**Background**

We sell motion parts online to small machine builders and repair shops. They need a three-phase AC servo motor with a position encoder for feed axes, conveyors and winders. Motors travel singly by parcel courier. Dirty contacts, damaged connector threads and mounting screws that no tool can reach all come back to us as returns.

**Goals**

- 2 kW at 3,000 rpm, continuous at 40 °C when bolted to a machine; 15.9 N m peak; 4,500 rpm maximum.
- Rotor inertia below 3 kg cm², for quick reversals.
- Absolute position, at least 100,000 counts a turn.
- 20,000 h of bearing life at 3,000 rpm with 686 N radial, at the middle of the shaft end, and 196 N axial.
- IP65.
- Mounting screws reached from behind with a straight key.
- Connector threads and contacts arrive clean.

**Constraints**

- Flange based on FF115: 100 mm square, pilot 95 h7 and 3 mm high, four 9 mm holes on 115 mm.
- Shaft end 24 h6, 45 mm from the flange face, keyway for an 8 × 7 key, M8 centre thread.
- At most 225 mm behind the flange face, 110 mm wide, 110 mm above the axis, and 7 kg.
- The customer's amplifier gives three-phase 200 V, 14 A continuous and 37 A briefly. It powers the encoder with 5 V and a battery line, and reads it over one serial pair.
- Existing cables fit MS3102 receptacles 22-23P (power) and 20-29P (encoder), facing up.
- No holding brake.
- 6,000 a year, at a works cost of about €190.
- The maker turns, mills, grinds, presses, winds and assembles electronics. Regular suppliers cover castings, forgings, extrusions, mouldings, rubber, sheet, springs, gears, plating and catalogue parts.

---

## What the ratings ask

2,000 W at 314 rad/s is 6.37 N m, from 14 A. The shaft load acts 25 mm in front of the flange face. With bearings centred 15 and 151 mm behind that face, the front one carries 686 × 176/136 = 888 N and the rear one 202 N.

## Rotor: between too long and too heavy

Torque follows D²L, and inertia follows D⁴L. That leaves a narrow choice.

| Choice | Options | Result |
|---|---|---|
| Rotor × core length | 35 × 118 mm | About 228 mm behind the flange: too long |
| | **40 × 90 mm** | 200 mm, about 2.5 kg cm² |
| | 50 × 58 mm | About 3.4 kg cm²: too heavy |
| Stator | Slots open to the bore | Formed coils of thick wire cannot pass the slot mouths |
| | **Tooth star in a yoke ring** | Finished coils slide on from outside |
| Body | One deep casting | 1.5° of draft over 128 mm takes 3.4 mm, and the wall at the corners is 4 mm |
| | **Extruded tube, two brackets** | No draft, one chucking for the bore |
| Encoder | Bought, enclosed | A costly unit with a second housing |
| | **Built into the motor** | Shares the motor's cover; serves the €190 |

## Magnets, teeth and copper

Two rows of eight NdFeB arcs, 3.1 mm thick, are bonded to a 33 mm step of the shaft. From magnet to stator is 0.95 mm, of which 0.55 mm is free air. With 1.23 T of remanence at 110 °C, the gap field is 1.23 × 3.1/4.05 = 0.94 T. A tooth gathers it over 10.8 mm and is 6.4 mm wide, so it runs at 1.6 T.

A 0.3 mm stainless sleeve keeps the magnets on if the bond fails. At 4,500 rpm they load it to only about 6 MPa.

Twelve coils of 18 turns, four in series a phase, use 1.6 mm wire. Copper fills 41 % of the slot (36 × 2.01 / 177 mm²). A phase has about 0.18 Ω when hot, so copper loss is 3 × 14² × 0.18 = 106 W.

I estimate 6.6 to 6.7 N m at 14 A and 15.6 to 16.1 N m at 37 A. The 0.5 mm bridges that hold the star together leak some flux; that is the price of simple coils. The induced line voltage at 4,500 rpm is 6.7 × 471/(√3 × 14) = 130 V, somewhat more when cold, which suits a 200 V amplifier at no load.

## Holding the core in a hot housing

The core is 0.1 mm oversize in its 90 mm bore. Aluminium outgrows steel by 90 × 11×10⁻⁶ × 80 = 0.08 mm over 80 K, so little grip is left. A 6 mm key carries the torque then: 15.9 N m at 44 mm is 360 N.

## Shaft and bearings

The front bearing takes the axial load, so the customer's pulley stays in place as the motor warms. A 6206 sees 0.56 × 888 + 1.9 × 316 = 1,100 N, counting 120 N of spring preload with the 196 N. Its 19.5 kN rating then gives about 31,000 h at 3,000 rpm. A 6205 would give about 13,000 h.

A steel retainer with three M5 screws clamps the outer ring. A shoulder and a circlip hold the inner ring.

The rear 6204 slides against a wave washer, because housing and shaft grow apart by 136 × 11×10⁻⁶ × 60 = 0.09 mm. Bending in the 30 mm seat is 27.4 N m, or 10 MPa.

## An encoder that follows the shaft

The encoder's spindle sits in a 1:10 taper in the shaft, drawn in by an M4 bolt. It carries a 42 mm glass disc. The encoder body rides on two small bearings. Bolting that body to the frame would make them fight the rear bearing, so a 0.3 mm spring-steel tether stops it turning and yields in the other directions.

## Keeping water out and heat moving

Three O-rings of 1.5 mm cord are squeezed to 1.2 mm. Flat gaskets go from 1.0 to 0.8 mm, and steel washers set that gap under cover and box. Bonded washers seal the screws whose holes lead inside. The shaft seal is FKM, for its heat.

Losses are an estimated 160 to 190 W. The body sheds about 0.075 m² × 10 W/m²K × 55 K = 41 W to air. The rest leaves through the flange, whose face is therefore bare metal.

## Pieces and processes at 6,000 a year

| Pieces | Material | Process and what it asks |
|---|---|---|
| Housing | 6063-T6 | Extruded: one section throughout, with key channels at the corners |
| Front bracket | A356 | Gravity die-cast, for its 9.5 mm flange; turned |
| Rear bracket, encoder base, cover, connector box | A380 | Die-cast, drafted; only seats, joints and holes machined |
| Shaft | C45 | Turned, seal track hardened, seats ground |
| Star and yoke sheets, 180 each | M400-50A | Stamped, bonded |
| Coils | Copper | Bent, then pressed and baked to size |
| End insulators, board spacer, magnet comb | PPS-GF40 | Moulded |
| Slot liners, separators, end film | PET laminate | Die-cut |
| Connection and encoder boards | FR4 | Etched |
| Encoder spindle, body | 303, 6061-T6 | Turned |
| Sleeve; tether; retainer | 304; 301; S355 | Rolled and welded; stamped; stamped |
| Cover and box gaskets; lead grommet | NBR; silicone | Die-cut; moulded |
| Dust caps; label | LDPE; PET | Moulded; die-cut |

Bearings, magnets, seals, receptacles, disc, emitter, hot-surface sign and fasteners are bought.

## Leads

Three 2 mm² leads run from the connection board through a grommet into the connector box. They loop there, so the receptacle lifts out for soldering. The earth lead ends on bare housing metal. Six thin leads join the encoder receptacle to a keyed plug.

## Assembly and service

1. Fit liners, insulators and coils to the star. Shrink on the yoke, add spacer and board, solder and varnish.
2. Lower the stator along its key into the hot housing.
3. Clamp the front bearing in its bracket, press in the magnetised rotor, and fit circlip and seal.
4. Guide the rotor in. Add rear bearing, wave washer and bracket.
5. Fit encoder base and encoder, plug in the lead from the cover's receptacle and close the cover. Then add box, power receptacle and caps.

For service, four screws free the cover. With the centre bolt slackened, an M10 screw in the spindle presses on it and frees the taper.

## Check against the brief

- **2 kW continuous at 40 °C:** to be tested. I expect a frame at 90 to 100 °C on a machine face equal to a plate of about 550 × 550 × 30 mm. That touches the encoder thermistor's 100 °C trip, so the board's temperature must be worked out before release. On a small plate it will trip first; the buyer must be asked how small a face counts. A frame this hot burns a hand at a touch, and its losses can't be designed away at this size: the fitting instructions must require a guard, open to the air, wherever people can reach the motor, and a yellow hot-surface sign, 25 mm a side, is glued on top of the housing. The 27 × 24 mm label has no room for it beside the ratings.
- **15.9 N m peak:** to be tested; the estimate straddles it. If it falls short, core and magnets must grow 2 mm: 15.6 × 92/90 = 15.9 N m.
- **4,500 rpm:** voltage suits at no load; the winding's drop under load is to be worked out, and running to be tested.
- **Inertia:** met, about 2.5 kg cm² against 3: shaft 1.4, magnets and sleeve 0.8, the rest 0.3.
- **100,000 counts:** designed for 131,072; to be tested. The board's sensor, circuit and thermistor aren't in the model yet.
- **Bearing life:** met for fatigue, 31,000 h against 20,000; grease life at 90 to 100 °C to be worked out from the maker's chart, then tested. If short, it needs a hot-running grease.
- **IP65:** to be tested.
- **Key access:** met. The channels leave a circle 17 mm across about each screw axis, narrowing to 14 mm at the screw's seat, and an M8 head is 13 mm.
- **Clean connectors:** to be tested by courier. Push-on caps cover the contacts and the whole thread. The threads end 16.5 mm (power) and 17.2 mm (encoder) below the rims, and the skirts reach 17.0 and 17.7 mm down, 1 mm short of the receptacles' flanges. One 13.9 mm skirt for both would leave the last 2.6 and 3.3 mm open to dirt and knocks.
- **Flange, shaft end, receptacles:** met as drawn: 100 mm square, pilot 95 × 3 mm, four 9 mm holes on 115 mm; shaft end 24 mm, 45 mm out, 8 mm keyway, M8; 22-23P and 20-29P, facing up.
- **Supply:** designed for the stated voltages, currents and lines; to be tested on the customer's amplifier, whose serial protocol must be asked for.
- **Size:** met: 200.4 mm behind the flange over the screw heads, 100.2 mm wide over the label, 98.1 mm above the axis over the cap (limits 225, 110 and 110).
- **Mass:** met, about 6.5 kg against 7: core and copper 2.8, shaft and magnets 1.4, housing and castings 1.5, the rest 0.8.
- **No brake:** met.
- **€190:** not costed; supplier quotes must settle it. Castings, extrusion, one coil form, catalogue bearings and the built-in encoder serve it.

Still open: the winding has no temperature sensor of its own and needs one, if the buyer's amplifier can read it. The encoder plug (rated to 105 °C) and the nitrile gaskets work near their limits; a hotter-rated plug and FKM gaskets must replace them.

design.py (build123d, millimetres) builds the pieces and their assembly, and ends with product, the parts list, where each made piece names the folder of its shop programs. Its other words: bodies: what moves as one, the first standing still; joins: how the copies of a body hold; joints: a tree, each at 0 in the pose drawn; flexible: thin and springy; cables: drawn only; order: each copy with the way it comes from, and how far; show: about six seconds of the product at work; stands: false if it is held, hung or bolted down; mounted: what a wall, door or bench holds; yearly: how many are made in a year; spec: the ratings, loads, sizes and flows of such a product; drives: what moves each axis. Part 1 of 2:

FILE: design.py
"""Three-phase AC servo motor with a 100 mm flange: 2.0 kW, 200 V, 3000 rpm, absolute encoder.

Pieces on the axis are built in the motor's frame: z runs rearward from the flange face, y is up.
"""

from math import cos, hypot, radians, sin, tan

from build123d import *


# ---- Shop figures
STOCK, FRONT_STOCK = 0.5, 1.1  # left for machining on pressure and on gravity die castings
DRAFT, CORE_DRAFT, CAST_R, BLEND_R = 1.5, 2.5, 0.8, 0.6
LEAD_IN = 0.5
SPIGOT_PLAY = 0.04
RING_PRESS = 0.01  # bearing journals k5 and m5
GASKET_T, GASKET_GAP = 1.0, 0.8  # free and squeezed
LIMITER_D = 6  # washers in the gaskets set the squeeze and earth box and cover
BONDED_SEALS, BONDED_T = {3: (7.5, 3.6), 5: (10, 5.7)}, 1  # outside and bore; under each screw whose hole leads inside
CORD, GLAND_W, GLAND_DEPTH = 1.5, 2.0, 1.2  # O-rings
CLEAR = {2.5: 2.9, 3: 3.4, 4: 4.5, 5: 5.5}
PITCH = {2.5: 0.45, 3: 0.5, 4: 0.7, 5: 0.8, 8: 1.25, 10: 1.5}

# ---- Stations along the axis
FLANGE_T, HOUSING_FRONT, HOUSING_REAR, PLATE_REAR = 9.5, 17, 145, 150
BRACKET_REAR, COVER_FRONT, COVER_FLANGE_REAR, LENGTH = 158, 165, 172, 197
BASE_REAR = COVER_FRONT - GASKET_GAP

# ---- Flange, IEC 60072 FF115: pilot 95 h7, four holes on 115
SQUARE, CORNER_D = 100, 135
HALF = SQUARE / 2
PILOT_D, PILOT_H, PILOT_RIM = 95, 3, 1.8
DISH_D, DISH_Z = 89.5, -2
MOUNT_PCD, MOUNT_D = 115, 9

# ---- Section of the body
PANEL, SIDE_R, CHANNEL_R, EDGE_R = 64, 172, 9, 1
NECK_INSET, NECK_R = 0.2, 1.6
GROOVES, GROOVE_W, GROOVE_DEPTH, RIB_R = (22.5, 25.6, 28.7), 1.3, 1.3, 0.4
TIE_X, TIE_Y, TIE_BORE_D, TIE_BORE_DEPTH, TIE_TAP = 28.3, 45, 8, 7.5, 12
DOWEL_AT, DOWEL_D, DOWEL_L, DOWEL_PROUD = (21, -45), 3, 8, 2.5
WINDOW_W, WINDOW_L, WINDOW_Z, WINDOW_R, GROMMET_WALL, GROMMET_GRIP, GROMMET_H = 24, 11, 135.5, 3, 1.1, 0.2, 7.2
EARTH_X, EARTH_Z = -13, 119

# ---- Bearings and seal: bore, outside, width
FRONT_BEARING, FRONT_BEARING_Z = (30, 62, 16), 7  # 6206
REAR_BEARING, REAR_BEARING_Z, SLIDE_FIT = (20, 47, 14), 144, 0.02  # 6204, sliding in a G6 seat
SMALL_BEARING = (12, 21, 5)  # 6801, with C3 clearance for its pressed thin ring
INNER_RING_D, BALLS = {30: 40.2, 20: 28.6, 12: 14.9}, {30: (9, 9.5), 20: (8, 7.9)}  # by bore; balls: count, diameter
SEAL_D, SEAL_W, SEAL_STOP_D, SEAL_STOP_T = 45, 7, 41, 1.2
SHIM_T, SHOULDER_D = 0.2, 55  # the shim is picked to give the retainer its nip
RETAINER_Z = FRONT_BEARING_Z + FRONT_BEARING[2]
RETAINER_D, RETAINER_T, RETAINER_NIP, END_FILM_BORE = 84, 5, 0.1, 50
RETAINER_PILOT, RETAINER_PLAY = 1.5, 0.3  # the front bracket's rim centres the retainer
RETAINER_PCD, RETAINER_BORE_D, RETAINER_MOUTH_D, RETAINER_SEAT_Z = 71, 12, 14, 3.7
CLIP_T, CLIP_BACK, CLIP_LUG, CLIP_GROOVE_D, CLIP_GROOVE_W = 1.5, 3.5, 5, 28.6, 1.6  # circlip DIN 471, 30 x 1.5
CLIP_Z = FRONT_BEARING_Z - CLIP_T
WAVE = dict(outside=46.5, bore=40, strip=0.5, waves=4, gap=2)  # 3 high when free: 120 N/mm, 120 N, 940 MPa
SMALL_WAVE = dict(outside=20.7, bore=17, strip=0.2, waves=3, gap=1)  # 1.8 high when free: 17 N/mm, 14 N, 930 MPa
WAVE_SQUEEZE = 0.3

# ---- Front bracket's inside
FRONT_SPIGOT_D, FRONT_GLAND_Z = 89, 18.7
FRONT_HUB_END, FRONT_END = RETAINER_Z - RETAINER_NIP, RETAINER_Z + RETAINER_PILOT
POCKET_IN, POCKET_OUT, POCKET_FLOOR, RIB_W, BOSS_W = 34.5, 41.3, 7, 4, 11

# ---- Rear bracket, encoder base and cover
OCTAGON, OCTAGON_CUT, OCTAGON_R = 82, 14.5, 2
CREST_W, CREST_REAR = 41, 157
REAR_SPIGOT_Z, REAR_SPIGOT_BORE, LEAD_NOTCH_W, LEAD_NOTCH_Z = 138, 86.8, 26, 141.6
HUB_D, HUB_END, HUB_HOLE_D, WEB_FRONT, WEB_REAR = 54, 162, 36, 146, 149
CREST_CORE_Y, CORNER_CORES = 44.7, ((25, 35.3, 5, 10), (33, 29, 2.9, 8), (37, 23.3, 3.4, 10))  # x, y, diameter, depth
WAVE_Z = REAR_BEARING_Z + REAR_BEARING[2]
BASE_SPIGOT_D, BASE_SPIGOT_BORE, BASE_SPIGOT_Z, BASE_GLAND_Z, BASE_HOLE_D = 76, 70, 151, 155.2, 57
BASE_SCREW_X, BASE_SCREW_Y, BASE_TAP, NOTCH_W = 33, 29, 9, 8.6
CUP_D, CUP_WALL, CUP_DRAFT, CUP_EDGE_R = 79, 2.6, 1, 1.5
COVER_SCREW_X, COVER_SCREW_Y, COVER_BOSS_D = 16.5, 28.5, 6.8
COVER_DOWEL_AT, COVER_DOWEL_SUNK = (24.5, 35), 3.5  # two dowels carry the unscrewed cover clear of the encoder

# ---- Receptacles, MIL-DTL-5015: shell 22 for power, shell 20 for the encoder
POWER = dict(z=121, seat=75.7, top=97, flange=41, holes=31.8, thread=34.9, barrel=31, pin=2.4, rings=((9.5, 7, -90), (0, 1, 0)))
SIGNAL = dict(z=177.5, seat=61, top=83, flange=38, holes=29.4, thread=31.7, barrel=28, pin=1.6, rings=((9.3, 12, 15), (4, 5, 90)))
PLATE_T, BARREL_L, CUP_L = 2.5, 8, 4  # barrel, pins and solder cups
BOX_W, BOX_FRONT, BOX_REAR, BOX_BOW_R, BOX_LEAN, BOX_R, BOX_EDGE_R, BOX_WALL = 42.4, 30, 22.6, 120, 1.5, 2, 1.5, 2.4
BOX_H = POWER["seat"] - HALF - GASKET_GAP
BOX_MOUTH_D, BOX_BOSS_R, BOX_TAP = 32, 3.6, 5.8
PEDESTAL_W, PEDESTAL_FRONT, PEDESTAL_FOOT, PEDESTAL_CHIN, PEDESTAL_R = 39.5, 158.3, 31, 41.8, 2.5
COVER_FACE_TOP = PEDESTAL_CHIN - 0.3
WELL_W, WELL_BOSS_R, WELL_LEDGE, PEDESTAL_TAP = 33.5, 3.6, 44.5, 7
CAP_GAP, CAP_WALL, CAP_RIM, CAP_DIMPLE_D = 1, 1.1, 3.2, 2  # the skirt covers the whole thread and ends this far above the receptacle's flange
CAP_RELIEF, CAP_GRIP, CAP_BEAD = 0.05, 0.15, 2  # the bore clears the thread, and a bead near the mouth grips it
LABEL_L, LABEL_H, LABEL_T, LABEL_Z = 27, 24, 0.2, 82
SIGN_R, SIGN_Z = 14.4, 55  # hot-surface sign, from its centre to its corners

# ---- Shaft: end 24 h6, keyway for a DIN 6885 key 8 x 7, centre thread DIN 332 M8
SHAFT_D, SHAFT_TIP, SHAFT_SHOULDER, ROOT_R = 24, -45, -5, 1
KEY_W, KEY_L, KEY_DEPTH, KEY_FROM_TIP, KEY_ANGLE = 8, 25, 4, 5, 85
TIP_TAP, TIP_DRILL, TIP_MOUTH_D = 20, 24, 9.6
COLLAR_D, CORE_D, NECK_D, TAIL_D, SHAFT_END = 36, 33, 26, 19.6, 160
CORE_END, CORE_ROOT_R = 135, 0.5  # the collar and the core's bare end are the two lands that are drilled to balance the rotor
TAPER_D, TAPER, TAPER_L, SOCKET_L, BOLT_TAP_Z = 9.25, 0.1, 10, 11.5, 138  # encoder taper 1:10

# ---- Active parts: 12 slots, 8 poles, 4 x 18 turns a phase; with magnets at 110 C, 6.7 N m at 14 A and 16.1 at 37 A
SLOTS, POLES, SHEET, SHEETS, STACK_FRONT = 12, 8, 0.5, 180, 37
STACK = SHEET * SHEETS
STACK_REAR, HALF_PITCH = STACK_FRONT + STACK, 180 / SLOTS
STATOR_D, SHRINK_FIT, STATOR_BORE = 90, 0.1, 41.2
STATOR_KEY, STATOR_KEY_L, STATOR_KEY_Z, STATOR_KEY_Y = 6, 14, 118, 43.7  # DIN 6885 A, set in under the box; its round nose guides the stator in
STATOR_KEY_PLAY, KEYWAY_PLAY, KEYWAY_FLOOR = 0.06, 0.15, 43.5
TOOTH_W, TOOTH_TIP, SLOT_FOOT, SLOT_TOP, BRIDGE_W, BRIDGE_T = 6.4, 41.8, 22.5, 40, 4, 0.5
TIP_PRESS, FLANK_PLAY = 0.02, 0.05  # each side; warmed to 150 C, the yoke passes the tips with 0.045 to spare
MAGNET_T, MAGNET_ROWS, MAGNET_GAP, BOND, SLEEVE_BOND, SLEEVE_T = 3.1, 2, 1.2, 0.05, 0.1, 0.3
MAGNET_R = CORE_D / 2 + BOND + MAGNET_T
MAGNET_L, COMB_T, FINGER_W, FINGER_L = STACK / MAGNET_ROWS, 1, 1.05, 8
MAGNET_FRONT, SLEEVE_L = STACK_FRONT - COMB_T / 2, STACK + COMB_T

# ---- Winding: 3 of creepage to the core, 2.6 between bare parts of two phases, and a film between neighbouring coils
LINER_T, LINER_R, LINER_PROUD, LINER_LAP, LINER_PLAY = 0.2, 0.3, 2.8, 5, 0.2
LINER_L, LINER_TOP = STACK + 2 * LINER_PROUD, SLOT_TOP - LINER_PLAY
SEPARATOR_W, SEPARATOR_L = 16.4, 105
WIRE_D, WIRE_PITCH, WIRE_BEND_R, FIRST_ROW, LAYER_TURNS = 1.6, 1.66, 2.4, 38.7, (10, 8)  # the pitch is the size over the enamel
START_JOG, START_JOG_L = 0.7, 2
COIL_PLAY, COIL_END_PLAY = 0.2, 0.3  # to each liner and to each saddle
LEDGE, SADDLE_H, SADDLE_WALL = LINER_PROUD + LINER_PLAY, WIRE_BEND_R - WIRE_PITCH / 2 - COIL_END_PLAY, 1.2
HOOP_BORE, HOOP_D, HOOP_STOP_D, HOOP_H, NOSE_Y, NOSE_T = 41.9, 44.6, 45.9, 7.5, 40.4, 1.4
PEG_T, PEG_L, PEG_GRIP = 1, 2.5, 0.04
SPACER_BORE, SPACER_H, SPACER_WALL, SPACER_ROOM, SPACER_ROOF = 82.8, 13, 1.3, 8.4, 1.4
POST_D, FUNNEL_D, POST_HOLE_D = 4.6, 3, 1.8
BOARD_T, RING_D, RING_BORE, PIN_HOLE_D, PIN_PROUD, PIN_CHAMFER = 1.6, 83.5, 44, 2, 1, 0.3
RING_Z = STACK_REAR + SPACER_H
TERMINALS, TERMINAL_D, TERMINAL_L, TERMINAL_PINS = {"U": (9.6, 29), "V": (0, 30), "W": (-9.6, 29)}, 3, 5, (0, 3.5)

# ---- Power leads, AWG 14 (2 mm2) in thin-wall ETFE: solder cup and loop, long enough to lift the receptacle out for soldering
POWER_LEAD_D = 2.2
POWER_LOOPS = {
    "red": (5, [(7, 50, 137.5), (9, 58.5, 135), (14.5, 67, 115.5), (3.5, 58.5, 104.5), (-4.5, 55, 109.5), (-8.5, 58, 116)]),
    "white": (4, [(2.5, 48.5, 137), (16, 55, 125.5), (16.5, 55.5, 119), (9, 54.5, 110), (4, 55, 109.5), (-2.5, 59.5, 111.5)]),
    "black": (3, [(-8, 47.5, 138.5), (-5.5, 52.5, 138.5), (4.5, 56.5, 135.5), (8.5, 55.5, 131.5), (9, 53.5, 121.5), (8, 54, 119)]),
    "green": (7, [(9.5, 51.5, 112.5), (8.5, 53.5, 101), (0, 54, 97.5), (-7, 52.5, 102), (-8, 52.5, 110), (-3.5, 56, 117.5)]),
}

# ---- Encoder
TETHER_T, TETHER_RINGS, TETHER_ARM, TETHER_FOOT_R, TETHER_SCREW_R, TETHER_SLOT = 0.3, (10.5, 15.5, 26.5), 3, 32, 13, 5
TETHER_FOOT, LEAF_W, LEAF_SPAN, LEAF_SLIT, LEAF_EAR, LEAF_ROOT_R = (7, 8, 2), 0.8, 18, 0.8, 4, 0.4
BODY_FRONT = BASE_REAR + TETHER_T
BODY_D, BODY_HUB_D, BODY_LIP_D, BODY_CUP_D, BODY_WEB, BODY_REAR, BODY_TAP = 54, 31, 19, 43.4, 172.5, 182, 5.5
SMALL_BEARING_Z, SMALL_BEARING_BOND = BODY_FRONT + 1, 0.03
SMALL_BEARING_SPAN = SMALL_BEARING[2] + SMALL_WAVE["gap"]
BODY_FLOOR = SMALL_BEARING_Z + SMALL_BEARING_SPAN + SMALL_BEARING[2]
SPINDLE_STEP_D, SPINDLE_STEP, SPINDLE_FLANGE_D, SPINDLE_END = 14, 0.7, 22, 180.3
JACK_D, JACK_TAP, JACK_DEPTH = 10, 3.8, 8  # back-off thread: an M10 screw bears on the slackened centre bolt and frees the taper
DISC_D, DISC_T, DISC_BORE, DISC_Z = 42, 1.1, 12, 178.7
TRACK_R, EMITTER_D, EMITTER_LEG, EMITTER_PITCH = 18.5, 4.7, 1.2, 2.54
ENCODER_BOARD_D, BOARD_SCREW_R, BOARD_HOLE_D, LEAD_HOLE, LEAD_HOLE_D = 54, 24.2, 11, (5, -23.8), 2
BOARD_DOWEL_D, BOARD_DOWEL_L, BOARD_DOWEL_SUNK, BOARD_DOWEL_PLAY = 2.5, 6, 4, 0.05
HEADER_AT, HEADER_WAYS, HEADER_PITCH = (-14, 5), 6, 2


def polar(r, angle):
    return r * cos(radians(angle)), r * sin(radians(angle))


def four(x, y):
    return [(x, y), (-x, y), (-x, -y), (x, -y)]


def lean(depth, angle=DRAFT):
    return depth * tan(radians(angle))


MOUNTS = four(*polar(MOUNT_PCD / 2, 45))
TIES = four(TIE_X, TIE_Y)
RETAINER_SCREWS = [polar(RETAINER_PCD / 2, 90 + 120 * k) for k in range(3)]
BASE_SCREWS = four(BASE_SCREW_X, BASE_SCREW_Y)
COVER_SCREWS = four(COVER_SCREW_X, COVER_SCREW_Y)
COVER_DOWELS = four(*COVER_DOWEL_AT)[::2]
POWER_SCREWS = four(POWER["holes"] / 2, POWER["holes"] / 2)
SIGNAL_SCREWS = four(SIGNAL["holes"] / 2, SIGNAL["holes"] / 2)
TETHER_FEET = [(TETHER_FOOT_R, 0), (-TETHER_FOOT_R, 0)]
TETHER_SCREWS = [(0, TETHER_SCREW_R), (0, -TETHER_SCREW_R)]
BOARD_SCREWS = [polar(BOARD_SCREW_R, 90 + 120 * k) for k in range(3)]
BOARD_DOWELS = [polar(BOARD_SCREW_R, 60 + 180 * k) for k in range(2)]
TERMINAL_HOLES = [(x, y + pin) for x, y in TERMINALS.values() for pin in TERMINAL_PINS]
LEAD_HOLES = [(side * LEAD_HOLE[0], LEAD_HOLE[1]) for side in (-1, 1)]
HEADER_PINS = [HEADER_PITCH * (k - (HEADER_WAYS - 1) / 2) for k in range(HEADER_WAYS)]
TEETH = [HALF_PITCH * (1 + 2 * k) for k in range(SLOTS)]


# ---------------------------------------------------------------- sketches and tools
def half_section(points):
    """A closed outline of (radius, z) or (radius, z, rounding), to revolve about z."""
    with BuildSketch(Plane.XZ) as sketch:
        Polygon(*[point[:2] for point in points], align=None)
        for r, z, rounding in [point for point in points if len(point) == 3]:
            fillet(sketch.vertices().sort_by_distance((r, z))[0], rounding)
    return sketch.sketch


def die_core(sketch, depth, draft, rounding=CAST_R):
    """What a core of the die leaves hollow: drafted, with a rounded end."""
    with BuildPart() as core:
        extrude(sketch, depth, taper=draft)
        fillet([edge for face in core.faces().group_by(Axis((0, 0, 0), sketch.faces()[0].normal_at()))[-1] for edge in face.edges()], rounding)
    return core.part


def roots(part, z):
    """The edges along which walls rise from a ledge at z."""
    walls = [face for face in part.faces() if face.bounding_box().max.Z > z + 1]
    return [edge for ledge in part.faces().filter_by(Axis.Z).filter_by_position(Axis.Z, z - 0.01, z + 0.01) for edge in ledge.edges() if any(edge in wall.edges() for wall in walls)]


def facing_forward(z):
    return Plane((0, 0, z), (-1, 0, 0), (0, 0, -1))


def at_z(sketch, z):
    return Pos(0, 0, z) * sketch


def on_top(z, height):
    """A level plane above the axis; its y points toward the shaft."""
    return Plane((0, height, z), (1, 0, 0), (0, 1, 0))


def tapped(d, depth, drilled=None):
    """A blind tapped hole from z = 0 downward, with its drill point."""
    r, drilled = round(d - PITCH[d] + 0.01, 1) / 2, drilled or depth + 2 * PITCH[d]
    with BuildPart() as hole:
        revolve(half_section([(0, 0), (d / 2, 0), (d / 2, -depth), (r, -depth), (r, -drilled), (0, -drilled - r / tan(radians(59)))]), Axis.Z)
    return hole.part


def gland(d, z):
    """An O-ring groove from z rearward, in a spigot for a bore d."""
    r, root = (d - SPIGOT_PLAY) / 2, d / 2 - GLAND_DEPTH
    return [(r, z), (root, z), (root, z + GLAND_W), (r, z + GLAND_W)]


def body_section(inset=0.0):
    """Flat top and bottom, bowed sides, and a key channel behind each mounting hole."""
    with BuildSketch() as sketch:
        Rectangle(SQUARE + 2, SQUARE)
        for side in (1, -1):
            with Locations((side * (HALF - inset - SIDE_R), 0)):
                Circle(SIDE_R, mode=Mode.INTERSECT)
        with Locations(four(PANEL, PANEL)):
            RectangleRounded(PANEL, PANEL, CHANNEL_R, mode=Mode.SUBTRACT)
        fillet([v for v in sketch.vertices() if hypot(v.X, v.Y) > HALF + 5], EDGE_R)
    return sketch.sketch


def housing_section():
    with BuildSketch() as sketch:
        add(body_section())
        plain = [v.center() for v in sketch.vertices()]
        for at in GROOVES:
            with Locations(four(at, HALF)):
                SlotOverall(2 * GROOVE_DEPTH, GROOVE_W, rotation=90, mode=Mode.SUBTRACT)
            with Locations(four(HALF - at**2 / (2 * SIDE_R), at)):
                SlotOverall(2 * GROOVE_DEPTH, GROOVE_W, mode=Mode.SUBTRACT)
        rim = body_section().wire()
        fillet([v for v in sketch.vertices() if rim.distance_to(v) < 0.01 and v.center() not in plain], RIB_R)
    return sketch.sketch


def octagon(notched=False):
    """The encoder's outline; notches clear the heads of the base's screws."""
    with BuildSketch() as sketch:
        Rectangle(OCTAGON, OCTAGON)
        chamfer(sketch.vertices(), OCTAGON_CUT)
        fillet(sketch.vertices(), OCTAGON_R)
        for (x, y), (dx, dy) in zip(BASE_SCREWS, four(NOTCH_W, NOTCH_W)) if notched else ():
            SlotCenterPoint((x + dx, y + dy), (x, y), NOTCH_W, mode=Mode.SUBTRACT)
    return sketch.sketch


def ring(outside, bore, height):
    with BuildPart() as part:
        with BuildSketch():
            Circle(outside / 2)
            Circle(bore / 2, mode=Mode.SUBTRACT)
        extrude(amount=height)
    return part.part


# ---------------------------------------------------------------- front bracket
def front_pockets():
    """Six cored pockets between hub and spigot, parted by three ribs and three screw bosses."""
    with BuildSketch() as sketch:
        Circle(POCKET_OUT)
        Circle(POCKET_IN, mode=Mode.SUBTRACT)
        for start, width in ((90, BOSS_W), (30, RIB_W)):
            with PolarLocations(POCKET_IN, 3, start):
                Rectangle(20, width, mode=Mode.SUBTRACT)
        fillet([v for v in sketch.vertices() if abs(v.Y) > 0.01], 2.5)
    return sketch.sketch


def front_casting():
    pilot, spigot, seat, seal = PILOT_D / 2 + FRONT_STOCK, FRONT_SPIGOT_D / 2 + FRONT_STOCK, FRONT_BEARING[1] / 2 - FRONT_STOCK, SEAL_D / 2 - FRONT_STOCK
    nose, dish, joint, end = -PILOT_H - FRONT_STOCK, DISH_Z - FRONT_STOCK, HOUSING_FRONT + FRONT_STOCK, FRONT_END + FRONT_STOCK
    stop, lip, floor = DISH_Z + SEAL_W - FRONT_STOCK, SEAL_STOP_D / 2 - FRONT_STOCK, FRONT_BEARING_Z - SHIM_T + FRONT_STOCK
    hub, rim = FRONT_HUB_END + FRONT_STOCK, RETAINER_D / 2 - STOCK
    with BuildPart() as part:
        with BuildSketch(Plane.XY.offset(-FRONT_STOCK)):
            Circle(CORNER_D)
        extrude(amount=FLANGE_T + FRONT_STOCK)
        extrude(at_z(body_section(NECK_INSET), -FRONT_STOCK), joint + FRONT_STOCK, taper=DRAFT)
        fillet(roots(part, FLANGE_T), NECK_R)
        with BuildSketch(Plane.XY.offset(-FRONT_STOCK)) as flange:
            Rectangle(SQUARE, SQUARE)
            Circle(CORNER_D / 2, mode=Mode.INTERSECT)
            fillet(flange.vertices(), 2)
        extrude(amount=joint + FRONT_STOCK, taper=DRAFT, mode=Mode.INTERSECT)
        # pilot and spigot
        revolve(half_section([(0, dish), (DISH_D / 2 - FRONT_STOCK, dish, 1.5), (PILOT_D / 2 - PILOT_RIM - FRONT_STOCK, nose), (pilot - 0.1, nose), (pilot, -FRONT_STOCK, CAST_R), (pilot + 1.1, -FRONT_STOCK),
                              (spigot + 2, joint), (spigot + 0.2, joint, 1.5), (spigot, end), (rim + 0.1, end), (rim, hub), (0, hub)]), Axis.Z)
        # seal bore and bearing seat
        revolve(half_section([(0, dish), (seal + 0.1, dish), (seal - 0.3, stop, 1.5), (lip, stop), (lip + 0.2, floor - 0.6), (SHOULDER_D / 2 - 2.5, floor - 0.6),
                              (SHOULDER_D / 2 - FRONT_STOCK, floor), (seat - 0.6, floor, 1.5), (seat, hub), (0, hub)]), Axis.Z, mode=Mode.SUBTRACT)
        for pocket in front_pockets().faces():
            add(die_core(facing_forward(hub) * pocket, hub - POCKET_FLOOR, CORE_DRAFT), mode=Mode.SUBTRACT)
        with BuildSketch(Plane.XY.offset(-FRONT_STOCK)), Locations(MOUNTS):
            Circle(MOUNT_D / 2 - FRONT_STOCK)
        extrude(amount=FLANGE_T + FRONT_STOCK, taper=3, mode=Mode.SUBTRACT)
    return part.part


def front_contours():
    """The turned faces as (radius, z): flange face and pilot, dish and seal bore, bearing seat, the retainer's register, spigot."""
    pilot, seal, seat, spigot = PILOT_D / 2 - 0.01, SEAL_D / 2, FRONT_BEARING[1] / 2, (FRONT_SPIGOT_D - SPIGOT_PLAY) / 2
    stop, floor, register = DISH_Z + SEAL_W, FRONT_BEARING_Z - SHIM_T, (RETAINER_D + RETAINER_PLAY) / 2
    return (
        [(CORNER_D / 2 + 1, 0), (pilot, 0), (pilot, LEAD_IN - PILOT_H), (pilot - LEAD_IN, -PILOT_H)],
        [(PILOT_D / 2 - PILOT_RIM, -PILOT_H), (DISH_D / 2, DISH_Z), (seal + LEAD_IN, DISH_Z), (seal, DISH_Z + 1), (seal, stop), (SEAL_STOP_D / 2, stop)],
        [(SEAL_STOP_D / 2, stop + SEAL_STOP_T), (SHOULDER_D / 2 - 1.5, stop + SEAL_STOP_T), (SHOULDER_D / 2, floor), (seat, floor), (seat, FRONT_HUB_END - LEAD_IN), (seat + LEAD_IN, FRONT_HUB_END)],
        [(register, FRONT_HUB_END), (register, FRONT_END - 0.4), (register + 0.4, FRONT_END)],
        [(spigot - LEAD_IN, FRONT_END), (spigot, FRONT_END - LEAD_IN), (spigot, HOUSING_FRONT), (CORNER_D / 2 + 1, HOUSING_FRONT)],
    )


def make_front_bracket():
    with BuildPart() as part:
        add(front_casting())
        revolve(half_section(sum(front_contours(), [])), Axis.Z, mode=Mode.INTERSECT)
        revolve(half_section(gland(FRONT_SPIGOT_D, FRONT_GLAND_Z)), Axis.Z, mode=Mode.SUBTRACT)
        face = facing_forward(0)
        with Locations(face):
            with Locations(MOUNTS):
                Hole(MOUNT_D / 2, FLANGE_T)
            with Locations(TIES):
                CounterBoreHole(CLEAR[4] / 2, TIE_BORE_D / 2, TIE_BORE_DEPTH, HOUSING_FRONT)
        with Locations(face.offset(-DISH_Z)), Locations(RETAINER_SCREWS):
            CounterSinkHole(RETAINER_BORE_D / 2, RETAINER_MOUTH_D / 2, RETAINER_SEAT_Z - DISH_Z, 90)
            Hole(CLEAR[5] / 2, FRONT_END - DISH_Z)
        with Locations((*DOWEL_AT, HOUSING_FRONT)):
            Hole(DOWEL_D / 2 + 0.1, DOWEL_PROUD + 0.5)
    return part.part


# ---------------------------------------------------------------- housing
def housing_bore():
    """From the rear: the O-ring's recess, lead-in, stator seat, shoulder, front register."""
    seat, front, recess = STATOR_D / 2, FRONT_SPIGOT_D / 2, HOUSING_REAR - GLAND_DEPTH
    return [(seat + GLAND_W, HOUSING_REAR), (seat + GLAND_W, recess), (seat + 0.3, recess), (seat, recess - LEAD_IN), (seat, STACK_FRONT), (front, STACK_FRONT),
            (front, HOUSING_FRONT + 1), (front + 0.4, HOUSING_FRONT)]


def make_housing():
    with BuildPart() as part:
        extrude(at_z(housing_section(), HOUSING_FRONT), HOUSING_REAR - HOUSING_FRONT)
        revolve(half_section([(0, HOUSING_REAR), *housing_bore(), (0, HOUSING_FRONT)]), Axis.Z, mode=Mode.SUBTRACT)
        with Locations(Pos(0, 0, HOUSING_REAR), Pos(0, 0, HOUSING_FRONT) * Rot(0, 180, 0)), Locations(TIES):
            add(tapped(4, TIE_TAP), mode=Mode.SUBTRACT)
        with Locations((*DOWEL_AT, HOUSING_FRONT), (*DOWEL_AT, HOUSING_REAR)):
            Hole(DOWEL_D / 2, DOWEL_L - DOWEL_PROUD + 1)
        with BuildSketch(on_top(WINDOW_Z, HALF)):
            RectangleRounded(WINDOW_W, WINDOW_L, WINDOW_R)
        with BuildSketch(on_top(STATOR_KEY_Z, HALF)):
            SlotOverall(STATOR_KEY_L + STATOR_KEY_PLAY, STATOR_KEY + STATOR_KEY_PLAY, rotation=90)
        extrude(amount=-10, mode=Mode.SUBTRACT)
        with Locations(on_top(POWER["z"], HALF)), Locations(POWER_SCREWS):
            add(tapped(3, BOX_TAP, BOX_TAP + 0.8), mode=Mode.SUBTRACT)
        with Locations(on_top(EARTH_Z, HALF)), Locations((EARTH_X, 0)):
            Hole(2, 10)
    return part.part


def make_lead_grommet():
    """Lines the housing's window and the rear spigot's notch; it is shut in between the board spacer and the box gasket."""
    with BuildPart() as part:
        with BuildSketch():
            for grow, mode in ((GROMMET_GRIP, Mode.ADD), (GROMMET_GRIP - GROMMET_WALL, Mode.SUBTRACT)):
                RectangleRounded(WINDOW_W + 2 * grow, WINDOW_L + 2 * grow, WINDOW_R + grow, mode=mode)
        extrude(amount=GROMMET_H)
    return part.part


# ---------------------------------------------------------------- rear bracket
def rear_casting():
    face, nose, end = HOUSING_REAR - STOCK, REAR_SPIGOT_Z - STOCK, BRACKET_REAR + STOCK
    spigot, rim, mouth = STATOR_D / 2 + STOCK, REAR_SPIGOT_BORE / 2, BASE_SPIGOT_D / 2 - STOCK
    hub, seat, front, floor = HUB_D / 2, REAR_BEARING[1] / 2 - 0.3, REAR_BEARING_Z - STOCK, WAVE_Z + WAVE["gap"] - STOCK
    with BuildPart() as part:
        extrude(at_z(body_section(NECK_INSET), face), PLATE_REAR - face, taper=DRAFT)
        extrude(at_z(octagon(), PLATE_REAR), end - PLATE_REAR, taper=DRAFT)
        fillet(roots(part, PLATE_REAR), BLEND_R)
        with BuildSketch(Plane.XY.offset(face)):
            RectangleRounded(CREST_W, HALF, EDGE_R, align=(Align.CENTER, Align.MIN))
        extrude(amount=CREST_REAR - face, taper=DRAFT)
        revolve(half_section([(0, face), (rim, face), (rim, WEB_FRONT + 1), (mouth + STOCK, WEB_FRONT + 1), (mouth + STOCK, end), (0, end)]), Axis.Z, mode=Mode.SUBTRACT)
        # spigot, web and bearing hub
        revolve(half_section([(rim, nose), (spigot - 0.2, nose), (spigot, face, CAST_R), (spigot + 1.5, face), (spigot, WEB_REAR), (mouth + 2, WEB_REAR), (mouth + 2, end), (mouth, end),
                              (mouth - 0.5, WEB_REAR, 1.5), (hub + 0.6, WEB_REAR, 1.5), (hub, HUB_END, 1), (HUB_HOLE_D / 2, HUB_END), (HUB_HOLE_D / 2 + 0.2, floor),
                              (seat - 0.7, floor, CAST_R), (seat, front), (hub, front), (hub + 0.2, WEB_FRONT, CAST_R), (rim - 0.5, WEB_FRONT, CAST_R)]), Axis.Z)
        # the phase leads pass a notch in the spigot
        with BuildSketch(Plane.XZ) as notch, Locations((0, LEAD_NOTCH_Z)):
            Trapezoid(LEAD_NOTCH_W + 1, LEAD_NOTCH_Z - nose + 1, 85, align=(Align.CENTER, Align.MAX))
            fillet(notch.vertices().group_by(Axis.Y)[-1], CAST_R)
        extrude(amount=-HALF, mode=Mode.SUBTRACT)
        # crest and corners are cored from behind
        for x, y, d, depth in CORNER_CORES:
            with BuildSketch(facing_forward(end)), Locations(four(x, y)):
                Circle(d / 2)
            extrude(amount=depth, taper=3, mode=Mode.SUBTRACT)
        with BuildSketch(facing_forward(end), mode=Mode.PRIVATE) as slot, Locations((0, CREST_CORE_Y)):
            SlotOverall(CREST_W - 6, 5)
        add(die_core(slot.sketch, end - WEB_REAR, 3), mode=Mode.SUBTRACT)
    return part.part


def rear_contours():
    """The turned faces as (radius, z): joint face and spigot, bearing seat, register for the encoder base."""
    spigot, seat, register, floor = (STATOR_D - SPIGOT_PLAY) / 2, (REAR_BEARING[1] + SLIDE_FIT) / 2, BASE_SPIGOT_D / 2, WAVE_Z + WAVE["gap"]
    return (
        [(HALF + 11, HOUSING_REAR), (spigot, HOUSING_REAR), (spigot, REAR_SPIGOT_Z + LEAD_IN), (spigot - LEAD_IN, REAR_SPIGOT_Z), (REAR_SPIGOT_BORE / 2 - 1, REAR_SPIGOT_Z)],
        [(HUB_D / 2 + 1, REAR_BEARING_Z), (seat + LEAD_IN, REAR_BEARING_Z), (seat, REAR_BEARING_Z + LEAD_IN), (seat, floor), (HUB_HOLE_D / 2 - 1, floor)],
        [(register - 2, BASE_SPIGOT_Z - LEAD_IN), (register, BASE_SPIGOT_Z - LEAD_IN), (register, BRACKET_REAR - 0.7), (register + 0.3, BRACKET_REAR), (HALF + 1, BRACKET_REAR)],
    )


def make_rear_bracket():
    joint, seat, register = rear_contours()
    with BuildPart() as part:
        add(rear_casting())
        revolve(half_section([*joint, *seat, (seat[-1][0], LENGTH), (register[0][0], LENGTH), *register, (joint[0][0], BRACKET_REAR)]), Axis.Z, mode=Mode.INTERSECT)
        with Locations((0, 0, PLATE_REAR)), Locations(TIES):
            Hole(CLEAR[4] / 2, PLATE_REAR - HOUSING_REAR)
        with Locations((0, 0, BRACKET_REAR)), Locations(BASE_SCREWS):
            add(tapped(4, BASE_TAP), mode=Mode.SUBTRACT)
        with Locations((*DOWEL_AT, HOUSING_REAR)):
            Hole(DOWEL_D / 2 + 0.1, DOWEL_PROUD + 0.5)
    return part.part


# ---------------------------------------------------------------- encoder base and cover
def base_casting():
    face, nose, end = BRACKET_REAR - STOCK, BASE_SPIGOT_Z - STOCK, BASE_REAR + STOCK
    spigot, rim, hole = BASE_SPIGOT_D / 2 + STOCK, BASE_SPIGOT_BORE / 2, BASE_HOLE_D / 2
    with BuildPart() as part:
        extrude(at_z(octagon(), face), end - face, taper=DRAFT)
        revolve(half_section([(0, nose), (spigot - 0.2, nose), (spigot, face, CAST_R), (spigot + 1.5, face), (spigot, end), (0, end)]), Axis.Z)
        revolve(half_section([(0, nose), (rim + 0.5, nose), (rim, BRACKET_REAR + 1, CAST_R), (hole, BRACKET_REAR + 1), (hole + 0.4, end), (0, end)]), Axis.Z, mode=Mode.SUBTRACT)
    return part.part


def base_contour():
    spigot = (BASE_SPIGOT_D - SPIGOT_PLAY) / 2
    return [(HALF, BRACKET_REAR), (spigot, BRACKET_REAR), (spigot, BASE_SPIGOT_Z + 0.4), (spigot - 0.4, BASE_SPIGOT_Z), (BASE_SPIGOT_BORE / 2 - 1, BASE_SPIGOT_Z)]


def make_encoder_base():
    with BuildPart() as part:
        add(base_casting())
        revolve(half_section([*base_contour(), (0, BASE_SPIGOT_Z), (0, BASE_REAR), (HALF, BASE_REAR)]), Axis.Z, mode=Mode.INTERSECT)
        revolve(half_section(gland(BASE_SPIGOT_D, BASE_GLAND_Z)), Axis.Z, mode=Mode.SUBTRACT)
        with Locations((0, 0, BASE_REAR)):
            with Locations(BASE_SCREWS):
                Hole(CLEAR[4] / 2, BASE_REAR - BRACKET_REAR)
            with Locations(COVER_SCREWS + TETHER_FEET):
                Hole(1.5, BASE_REAR - BRACKET_REAR)
            with Locations(COVER_DOWELS):
                Hole(DOWEL_D / 2, COVER_DOWEL_SUNK + 1)
    return part.part


def cup_room(d, boss_d):
    """The room in the cover, less the four screw bosses that run along its wall."""
    with BuildSketch() as sketch:
        Circle(d / 2)
        for x, y in COVER_SCREWS:
            SlotCenterPoint((1.2 * x, 1.2 * y), (x, y), boss_d, mode=Mode.SUBTRACT)
        fillet([v for v in sketch.vertices() if abs(hypot(v.X, v.Y) - d / 2) < 0.01 and abs(v.Y) > 1], 1.8)
    return sketch.sketch


def less_bosses(room, screws, boss_r):
    """A room with a boss in each corner."""
    size = 30
    with BuildSketch() as sketch:
        add(room)
        with Locations(four(*[screws[0][0] - boss_r + size / 2] * 2)):
            RectangleRounded(size, size, boss_r - 1.5, mode=Mode.SUBTRACT)
        fillet([v for v in sketch.vertices() if room.wire().distance_to(v) < 0.01], 2)
    return sketch.sketch


def cover_well():
    """What the slide cores out of the pedestal: room for the receptacle, and the wires' way into the cup."""
    top, foot = SIGNAL["seat"] + STOCK, PEDESTAL_FOOT + 2
    with BuildSketch() as square:
        Rectangle(WELL_W, WELL_W)
    with BuildPart() as well:
        extrude(-on_top(SIGNAL["z"], top) * less_bosses(square.sketch, SIGNAL_SCREWS, WELL_BOSS_R), top - foot, taper=2)
        with BuildSketch(Plane.YZ):
            Polygon((0, PEDESTAL_FRONT), (WELL_LEDGE, PEDESTAL_FRONT), (WELL_LEDGE, COVER_FRONT + CUP_WALL), (0, COVER_FRONT + CUP_WALL + lean(WELL_LEDGE, 3)), align=None)
        extrude(amount=WELL_W, both=True, mode=Mode.SUBTRACT)
    return well.part


def cover_room():
    return die_core(at_z(cup_room(CUP_D - 2 * CUP_WALL, COVER_BOSS_D), COVER_FRONT - STOCK), LENGTH - CUP_WALL - COVER_FRONT + STOCK, CUP_DRAFT)


def cover_casting():
    face, top = COVER_FRONT - STOCK, SIGNAL["seat"] + STOCK
    with BuildPart() as part:
        for height in (PEDESTAL_FOOT, top):
            flare = lean(top - height)
            with BuildSketch(on_top((PEDESTAL_FRONT - flare + LENGTH) / 2, height)):
                RectangleRounded(PEDESTAL_W + 2 * flare, LENGTH - PEDESTAL_FRONT + flare, PEDESTAL_R)
        loft(ruled=True)
        with BuildSketch(Plane.YZ):  # the pedestal's chin clears the encoder base
            Polygon((0, face - 10), (PEDESTAL_CHIN + lean(10, CORE_DRAFT), face - 10), (PEDESTAL_CHIN, face), (0, face), align=None)
        extrude(amount=PEDESTAL_W, both=True, mode=Mode.SUBTRACT)
        extrude(at_z(octagon(notched=True), face), COVER_FLANGE_REAR - face, taper=DRAFT)
        with BuildSketch(Plane.XZ) as cup:
            Polygon((0, face), (CUP_D / 2, face), (CUP_D / 2 - lean(LENGTH - face, CUP_DRAFT), LENGTH), (0, LENGTH), align=None)
            fillet(cup.vertices().group_by(Axis.Y)[-1].sort_by(Axis.X)[-1], CUP_EDGE_R)
        revolve(axis=Axis.Z)
        fillet(roots(part, COVER_FLANGE_REAR), BLEND_R)
        add(cover_room(), mode=Mode.SUBTRACT)
        add(cover_well(), mode=Mode.SUBTRACT)
    return part.part


def make_encoder_cover():
    with BuildPart() as part:
        add(cover_casting())
        with Locations((0, COVER_FACE_TOP, COVER_FRONT)):
            Box(SQUARE, SQUARE, 2 * STOCK, align=(Align.CENTER, Align.MAX, Align.MAX), mode=Mode.SUBTRACT)
        split(bisect_by=on_top(0, SIGNAL["seat"]), keep=Keep.BOTTOM)
        with Locations((0, 0, LENGTH)), Locations(COVER_SCREWS):
            Hole(CLEAR[3] / 2, LENGTH - COVER_FRONT)
        with Locations(Pos(0, 0, COVER_FRONT)), Locations(COVER_DOWELS), Locations(Rot(0, 180, 0)):
            CounterSinkHole(DOWEL_D / 2 + 0.1, DOWEL_D / 2 + 0.1 + LEAD_IN, DOWEL_L - COVER_DOWEL_SUNK, 90)
        with Locations(on_top(SIGNAL["z"], SIGNAL["seat"])), Locations(SIGNAL_SCREWS):
            add(tapped(3, PEDESTAL_TAP), mode=Mode.SUBTRACT)
    return part.part


def make_cover_gasket():
    with BuildPart() as part:
        with BuildSketch():
            add(octagon(notched=True))
            offset(amount=-0.2)
            add(cup_room(72.5, LIMITER_D + 4.4), mode=Mode.SUBTRACT)
            with Locations(COVER_SCREWS):
                Circle(LIMITER_D / 2, mode=Mode.SUBTRACT)
            with Locations(COVER_DOWELS):
                Circle(DOWEL_D / 2 + 0.1, mode=Mode.SUBTRACT)
        extrude(amount=GASKET_T)
    return part.part


# ---------------------------------------------------------------- connector box, caps, label
def box_plan(inset=0.0, setback=0.0, corner=BOX_R):
    """The box seen from above, about the receptacle's centre; its front is bowed."""
    with BuildSketch() as sketch:
        with Locations((0, inset - BOX_REAR)):
            Rectangle(BOX_W - 2 * inset, SQUARE, align=(Align.CENTER, Align.MIN))
        with Locations((0, BOX_FRONT - inset - setback - BOX_BOW_R)):
            Circle(BOX_BOW_R, mode=Mode.INTERSECT)
        if corner:
            fillet(sketch.vertices(), corner)
    return sketch.sketch


def box_casting():
    with BuildPart() as part:
        loft([at_z(box_plan(), -STOCK), at_z(box_plan(lean(BOX_H), BOX_LEAN), BOX_H + STOCK)], ruled=True)
        fillet(part.edges().group_by(Axis.Z)[-1], BOX_EDGE_R)
        add(die_core(at_z(less_bosses(box_plan(BOX_WALL, 1, 0), POWER_SCREWS, BOX_BOSS_R), -STOCK), BOX_H + STOCK - BOX_WALL, 2), mode=Mode.SUBTRACT)
        with BuildSketch(Plane.XY.offset(BOX_H - BOX_WALL)):
            Circle(BOX_MOUTH_D / 2 + 0.2)
        extrude(amount=BOX_WALL + STOCK, taper=4, mode=Mode.SUBTRACT)
    return part.part


def make_connector_box():
    with BuildPart() as part:
        add(box_casting())
        split(bisect_by=Plane.XY)
        split(bisect_by=Plane.XY.offset(BOX_H), keep=Keep.BOTTOM)
        with Locations(POWER_SCREWS):
            Hole(CLEAR[3] / 2)
    return part.part


def make_box_gasket():
    with BuildPart() as part:
        with BuildSketch():
            add(box_plan())
            add(less_bosses(box_plan(3.1, corner=0), POWER_SCREWS, 5.4), mode=Mode.SUBTRACT)
            with Locations(POWER_SCREWS):
                Circle(LIMITER_D / 2, mode=Mode.SUBTRACT)
        extrude(amount=GASKET_T)
    return part.part


def dust_cap(shell):
    """Pushed over a receptacle's thread, and pulled off with about 20 N; z = 0 lies on the receptacle's rim."""
    r, mouth = shell["thread"] / 2, shell["seat"] + GASKET_GAP + PLATE_T + CAP_GAP - shell["top"]
    taper, bore, bead = lean(-mouth, 0.6), r + CAP_RELIEF, mouth + CAP_BEAD
    skirt = bore + CAP_WALL
    with BuildPart() as part:
        revolve(half_section([(0, 0), (bore, 0, 0.3), (bore + taper, bead + CAP_BEAD), (r - CAP_GRIP, bead), (bore + 0.1, mouth),
                              (skirt - taper, mouth), (skirt, 0, 0.3), (r + CAP_RIM, 0), (r + CAP_RIM - 0.1, CAP_WALL),
                              (CAP_DIMPLE_D / 2, CAP_WALL), (CAP_DIMPLE_D / 4, CAP_WALL - 0.2), (0, CAP_WALL - 0.2)]), Axis.Z)
        fillet(part.edges().filter_by(GeomType.CIRCLE).sort_by(Axis.Z)[-1], 0.4)
    return part.part


def make_power_cap():
    return dust_cap(POWER)


def make_encoder_cap():
    return dust_cap(SIGNAL)


def make_label():
    with BuildPart() as part:
        with BuildSketch(Plane.XY.offset(-LABEL_L / 2)):
            with Locations((-SIDE_R, 0)):
                Circle(SIDE_R + LABEL_T)
                Circle(SIDE_R, mode=Mode.SUBTRACT)
            Rectangle(10, LABEL_H + 2, mode=Mode.INTERSECT)
        extrude(amount=LABEL_L)
        with BuildSketch(Plane.YZ):
            RectangleRounded(LABEL_H, LABEL_L, 1.5)
        extrude(amount=5, both=True, mode=Mode.INTERSECT)
    return part.part


# ---------------------------------------------------------------- rotor
def shaft_contours():
    """(radius, z) from the tip to the collar, and from the collar to the tail."""
    end, front, rear = SHAFT_D / 2, (FRONT_BEARING[0] + RING_PRESS) / 2, (REAR_BEARING[0] + RING_PRESS) / 2
    return (
        [(end - 0.8, SHAFT_TIP), (end, SHAFT_TIP + 0.8), (end, SHAFT_SHOULDER, ROOT_R), (front - LEAD_IN, SHAFT_SHOULDER), (front, SHAFT_SHOULDER + 1.2),
         (front, RETAINER_Z, ROOT_R), (COLLAR_D / 2, RETAINER_Z)],
        [(COLLAR_D / 2, MAGNET_FRONT), (CORE_D / 2, MAGNET_FRONT, CORE_ROOT_R), (CORE_D / 2, CORE_END - LEAD_IN), (CORE_D / 2 - LEAD_IN, CORE_END),
         (NECK_D / 2, CORE_END, ROOT_R), (NECK_D / 2, REAR_BEARING_Z), (rear, REAR_BEARING_Z, ROOT_R), (rear, WAVE_Z), (TAIL_D / 2, WAVE_Z + 0.8),
         (TAIL_D / 2, SHAFT_END - LEAD_IN), (TAIL_D / 2 - LEAD_IN, SHAFT_END)],
    )


def make_shaft():
    socket = [(TAPER_D / 2, SHAFT_END), ((TAPER_D - TAPER * SOCKET_L) / 2, SHAFT_END - SOCKET_L), (0, SHAFT_END - SOCKET_L)]
    with BuildPart() as part:
        revolve(half_section([(0, SHAFT_TIP + TIP_MOUTH_D / 2), (TIP_MOUTH_D / 2, SHAFT_TIP), *sum(shaft_contours(), []), *socket]), Axis.Z)
        with Locations((0, 0, CLIP_Z)):
            add(ring(COLLAR_D, CLIP_GROOVE_D, CLIP_GROOVE_W), mode=Mode.SUBTRACT)
        with Locations(Pos(0, 0, SHAFT_TIP) * Rot(0, 180, 0)):
            add(tapped(8, TIP_TAP, TIP_DRILL), mode=Mode.SUBTRACT)
        with Locations((0, 0, SHAFT_END)):
            add(tapped(4, SHAFT_END - BOLT_TAP_Z), mode=Mode.SUBTRACT)
        with BuildSketch(on_top(SHAFT_TIP + KEY_FROM_TIP + KEY_L / 2, SHAFT_D / 2)):
            SlotOverall(KEY_L, KEY_W, rotation=90)
        extrude(amount=-KEY_DEPTH, mode=Mode.SUBTRACT)
    return part.part


def make_magnet():
    with BuildPart() as part:
        with BuildSketch():
            Circle(MAGNET_R)
            Circle(MAGNET_R - MAGNET_T, mode=Mode.SUBTRACT)
            with Locations((0, MAGNET_GAP / 2 / sin(radians(180 / POLES)))):
                Polygon((0, 0), polar(CORE_D, 90 - 180 / POLES), polar(CORE_D, 90 + 180 / POLES), align=None, mode=Mode.INTERSECT)
        extrude(amount=MAGNET_L)
        chamfer(part.edges().filter_by(GeomType.CIRCLE), LEAD_IN)
    return part.part


def make_magnet_comb():
    """Lies between the two rows of magnets; its fingers space the poles and clock one row to the other."""
    with BuildPart() as part:
        add(ring(2 * MAGNET_R, 2 * (MAGNET_R - MAGNET_T), COMB_T))
        with BuildSketch(Plane.XY.offset(COMB_T), facing_forward(0)), PolarLocations(MAGNET_R - MAGNET_T / 2, POLES, 180 / POLES):
            Rectangle(MAGNET_T - 0.4, FINGER_W)
        extrude(amount=FINGER_L, taper=0.6)
    return part.part


def make_magnet_sleeve():
    return ring(2 * (MAGNET_R + SLEEVE_BOND + SLEEVE_T), 2 * (MAGNET_R + SLEEVE_BOND), SLEEVE_L)


def make_bearing_retainer():
    with BuildPart() as part:
        add(ring(RETAINER_D, SHOULDER_D, RETAINER_T))
        with Locations(RETAINER_SCREWS):
            Hole(2.5)
    return part.part


def make_end_film():
    """Insulates the retainer and its screws from the coil ends."""
    return ring(RETAINER_D, END_FILM_BORE, LINER_T)


# ---------------------------------------------------------------- stator
def slot_half_width(y):
    """Of the slot that lies about +y, between two parallel-sided teeth."""
    return y * tan(radians(HALF_PITCH)) - TOOTH_W / 2 / cos(radians(HALF_PITCH))


def teeth(tip=TOOTH_TIP, width=TOOTH_W, corner=0.5):
    with BuildSketch() as sketch:
        with PolarLocations(tip, SLOTS, 90 + HALF_PITCH):
            RectangleRounded(tip - STATOR_BORE / 2 - 0.5, width, corner, align=(Align.MAX, Align.CENTER))
    return sketch.sketch


def make_star_lamination():
    """Twelve teeth whose shoes hang together by thin bridges; the slots are open outward for winding."""
    foot, bridge = slot_half_width(SLOT_FOOT), STATOR_BORE / 2 + BRIDGE_T
    floor = [(foot, SLOT_FOOT), (BRIDGE_W / 2, bridge), (-BRIDGE_W / 2, bridge), (-foot, SLOT_FOOT)]
    with BuildPart() as part:
        with BuildSketch():
            Polygon(*[Vector(p).rotate(Axis.Z, angle - HALF_PITCH) for angle in TEETH for p in floor], align=None)
            add(teeth())
            Circle(STATOR_BORE / 2, mode=Mode.SUBTRACT)
        extrude(amount=SHEET)
    return part.part


def make_yoke_lamination():
    """The ring that closes the slots; it is shrunk onto the tooth tips, which key into its notches, and a keyway in its rim holds it when the shrink fit is hot."""
    with BuildPart() as part:
        with BuildSketch():
            Circle((STATOR_D + SHRINK_FIT) / 2)
            RegularPolygon(SLOT_TOP, SLOTS, major_radius=False, rotation=HALF_PITCH, mode=Mode.SUBTRACT)
            add(teeth(TOOTH_TIP - TIP_PRESS, TOOTH_W + 2 * FLANK_PLAY, 0.3), mode=Mode.SUBTRACT)
            with Locations((0, KEYWAY_FLOOR)):
                RectangleRounded(STATOR_KEY + KEYWAY_PLAY, STATOR_KEY, 0.25, align=(Align.CENTER, Align.MIN), mode=Mode.SUBTRACT)
        extrude(amount=SHEET)
    return part.part


def liner_corners(inset=0.0):
    """The film's outside, from the end of the inner flap round the slot to the end of the outer flap."""
    floor, top = SLOT_FOOT + inset, LINER_TOP - inset
    under = top - LINER_T - 0.02
    sides = [(side * (slot_half_width(y) - inset / cos(radians(HALF_PITCH))), y) for side, y in ((-1, under), (-1, floor), (1, floor), (1, top))]
    return [(LINER_LAP / 2, under), *sides, (-LINER_LAP / 2, top)]


def creased_film(outside, inside):
    with BuildPart() as part:
        with BuildSketch():
            with BuildLine():
                FilletPolyline(*outside, radius=LINER_R + LINER_T)
                FilletPolyline(*inside, radius=LINER_R)
                for end in (0, -1):
                    Line(outside[end], inside[end])
            make_face()
        extrude(amount=LINER_L)
    return part.part


def make_slot_liner():
    """Film that wraps the whole slot; its flaps stand open while the coils go on, and are then creased hot, one over the other."""
    return creased_film(liner_corners(), liner_corners(LINER_T))

def make_phase_separator():
    """Slid in between the two coils of a slot; it reaches on between their end turns."""
    with BuildPart() as part:
        with BuildSketch():
            RectangleRounded(SEPARATOR_W, SEPARATOR_L, 2, align=(Align.MIN, Align.CENTER))
        extrude(amount=LINER_T)
    return part.part


def saddle():
    """The end insulator's arm on one tooth: two legs, a crown whose ledges stop the liners, and a nose that leads the coil and the yoke's notch onto the tooth."""
    root, width = (HOOP_BORE + HOOP_D) / 4 - 0.3, TOOTH_W - FLANK_PLAY
    with BuildPart() as part:
        with BuildSketch(), Locations((0, root)):
            Rectangle(width, NOSE_Y + NOSE_T / 2 - root, align=(Align.CENTER, Align.MIN))
            Rectangle(width - 2 * SADDLE_WALL, NOSE_Y - NOSE_T / 2 - root, align=(Align.CENTER, Align.MIN), mode=Mode.SUBTRACT)
        extrude(amount=LEDGE)
        with BuildSketch(Plane.XZ.offset(-root)) as crown, Locations((0, LEDGE)):
            Trapezoid(TOOTH_W + 2 * LINER_T, SADDLE_H, 88, align=(Align.CENTER, Align.MIN))
            fillet(crown.vertices().group_by(Axis.Y)[-1], SADDLE_WALL)
        extrude(amount=root - NOSE_Y + NOSE_T / 4)
        with BuildSketch(Plane.XY.offset(LEDGE)), Locations((0, NOSE_Y)):
            Rectangle(width, NOSE_T)
        with BuildSketch(Plane.XY.offset(LEDGE + SADDLE_H)), Locations((0, NOSE_Y - LEAD_IN / 2)):
            Rectangle(width - 4 * LEAD_IN, NOSE_T - LEAD_IN - 0.1)
        loft(ruled=True)
    return part.part


def make_end_insulator():
    """One piece for each end of the star: a hoop that stops the coils, twelve saddles, and twelve pegs that grip between the tooth shoes."""
    bridge = STATOR_BORE / 2 + BRIDGE_T
    flare = (slot_half_width(SLOT_FOOT) - BRIDGE_W / 2) * PEG_T / (SLOT_FOOT - bridge)
    inner, outer, stop, slope, arm = HOOP_BORE / 2, HOOP_D / 2, HOOP_STOP_D / 2, lean(HOOP_H - LEDGE), saddle()
    with BuildPart() as part:
        revolve(half_section([(inner, 0), (outer, 0), (outer, LEDGE), (stop, LEDGE), (stop - slope, HOOP_H), (inner + slope, HOOP_H), (inner, LEDGE)]), Axis.Z)
        with BuildSketch(), PolarLocations(bridge - PEG_GRIP, SLOTS, HALF_PITCH):
            Polygon((0, -BRIDGE_W / 2), (PEG_T, -BRIDGE_W / 2 - flare), (PEG_T, BRIDGE_W / 2 + flare), (0, BRIDGE_W / 2), align=None)
        extrude(amount=-PEG_L)
        chamfer(part.edges().group_by(Axis.Z)[0], 0.3)
        with PolarLocations(0, SLOTS):
            add(arm)
    return part.part


def make_board_spacer():
    """A cap over the rear coil ends, centred by the insulator's noses. Its 24 posts carry the board, and their funnels guide the wires into it."""
    r, roof = SPACER_BORE / 2, SPACER_ROOM + SPACER_ROOF
    with BuildPart() as part:
        revolve(half_section([(r + 0.1, 0), (r + SPACER_WALL, 0), (r + SPACER_WALL - lean(roof, 0.7), roof, 0.4), (RING_BORE / 2, roof), (RING_BORE / 2, SPACER_ROOM),
                              (r - lean(SPACER_ROOM, 0.7), SPACER_ROOM), (r, LEAD_IN)]), Axis.Z)
        with BuildSketch(Plane.XY.offset(roof)), Locations(sum(coil_pins(), [])):
            Circle(POST_D / 2)
        extrude(amount=SPACER_H - roof, taper=4)
        with Locations((0, 0, SPACER_ROOM)), Locations(sum(coil_pins(), [])):
            Cone(FUNNEL_D / 2, POST_HOLE_D / 2, SPACER_H - SPACER_ROOM, align=(Align.CENTER, Align.CENTER, Align.MIN), mode=Mode.SUBTRACT)
    return part.part


def coil_corners():
    """The wire's way: down the first layer, and back up the second in the first one's grooves. The start steps outward, clear of the last turn."""
    x, tip, jog = TOOTH_W / 2 + LINER_T + COIL_PLAY + WIRE_PITCH / 2, STACK + SPACER_H + BOARD_T + PIN_PROUD, STACK + LEDGE + LEAD_IN
    corners = [(x, FIRST_ROW + START_JOG, tip), (x, FIRST_ROW + START_JOG, jog + START_JOG_L)]
    for layer, turns in enumerate(LAYER_TURNS):
        out, down = polar(layer * WIRE_PITCH, 30)
        side, crown = x + out, LEDGE + WIRE_BEND_R + layer * WIRE_PITCH
        rows = [FIRST_ROW - down - WIRE_PITCH * k for k in range(turns)]
        for y in reversed(rows) if layer else rows:
            corners += [(side, y, jog if y == FIRST_ROW else STACK + crown), (side, y, -crown), (-side, y, -crown), (-side, y, STACK + crown)]
        corners[-1] = (-side, y, tip if layer else STACK + crown + WIRE_PITCH)
    return corners


def make_coil():
    """Eighteen turns of self-bonding enamelled wire, pressed and baked to size on a mandrel; both ends stand through the connection board."""
    with BuildPart() as part:
        with BuildLine() as path:
            FilletPolyline(*coil_corners(), radius=WIRE_BEND_R)
        with BuildSketch(Plane(coil_corners()[0])):
            Circle(WIRE_D / 2)
        sweep(path=path.wire())
        chamfer(part.faces().filter_by(GeomType.PLANE).edges(), PIN_CHAMFER)
    return part.part


def coil_pins():
    """Start and finish of each coil, in the motor's frame."""
    return [[tuple(Vector(coil_corners()[end]).rotate(Axis.Z, angle))[:2] for end in (0, -1)] for angle in TEETH]


def make_connection_board():
    with BuildPart() as part:
        add(ring(RING_D, RING_BORE, BOARD_T))
        with Locations(sum(coil_pins(), []) + TERMINAL_HOLES):
            Hole(PIN_HOLE_D / 2)
    return part.part


# ---------------------------------------------------------------- encoder
def spindle_contours():
    """(radius, z): taper, journal and shoulder; then flange and the disc's spigot."""
    journal, spigot = (SMALL_BEARING[0] + RING_PRESS) / 2, DISC_BORE / 2 - BOND
    return (
        [((TAPER_D - TAPER * TAPER_L) / 2, SHAFT_END - TAPER_L), ((TAPER_D + TAPER * 2) / 2, SHAFT_END + 2), (journal - LEAD_IN, SHAFT_END + 2), (journal, SHAFT_END + 3),
         (journal, BODY_FLOOR), (SPINDLE_STEP_D / 2, BODY_FLOOR), (SPINDLE_STEP_D / 2, BODY_FLOOR + SPINDLE_STEP), (SPINDLE_FLANGE_D / 2, BODY_FLOOR + SPINDLE_STEP)],
        [(SPINDLE_FLANGE_D / 2, DISC_Z), (spigot, DISC_Z), (spigot, SPINDLE_END - 0.3), (spigot - 0.3, SPINDLE_END)],
    )


def make_encoder_spindle():
    with BuildPart() as part:
        revolve(half_section([(CLEAR[4] / 2, SHAFT_END - TAPER_L), *sum(spindle_contours(), []), (CLEAR[4] / 2, SPINDLE_END)]), Axis.Z)
        with Locations((0, 0, SPINDLE_END)):
            CounterBoreHole((JACK_D - PITCH[JACK_D]) / 2, JACK_D / 2, JACK_TAP, JACK_DEPTH)
    return part.part
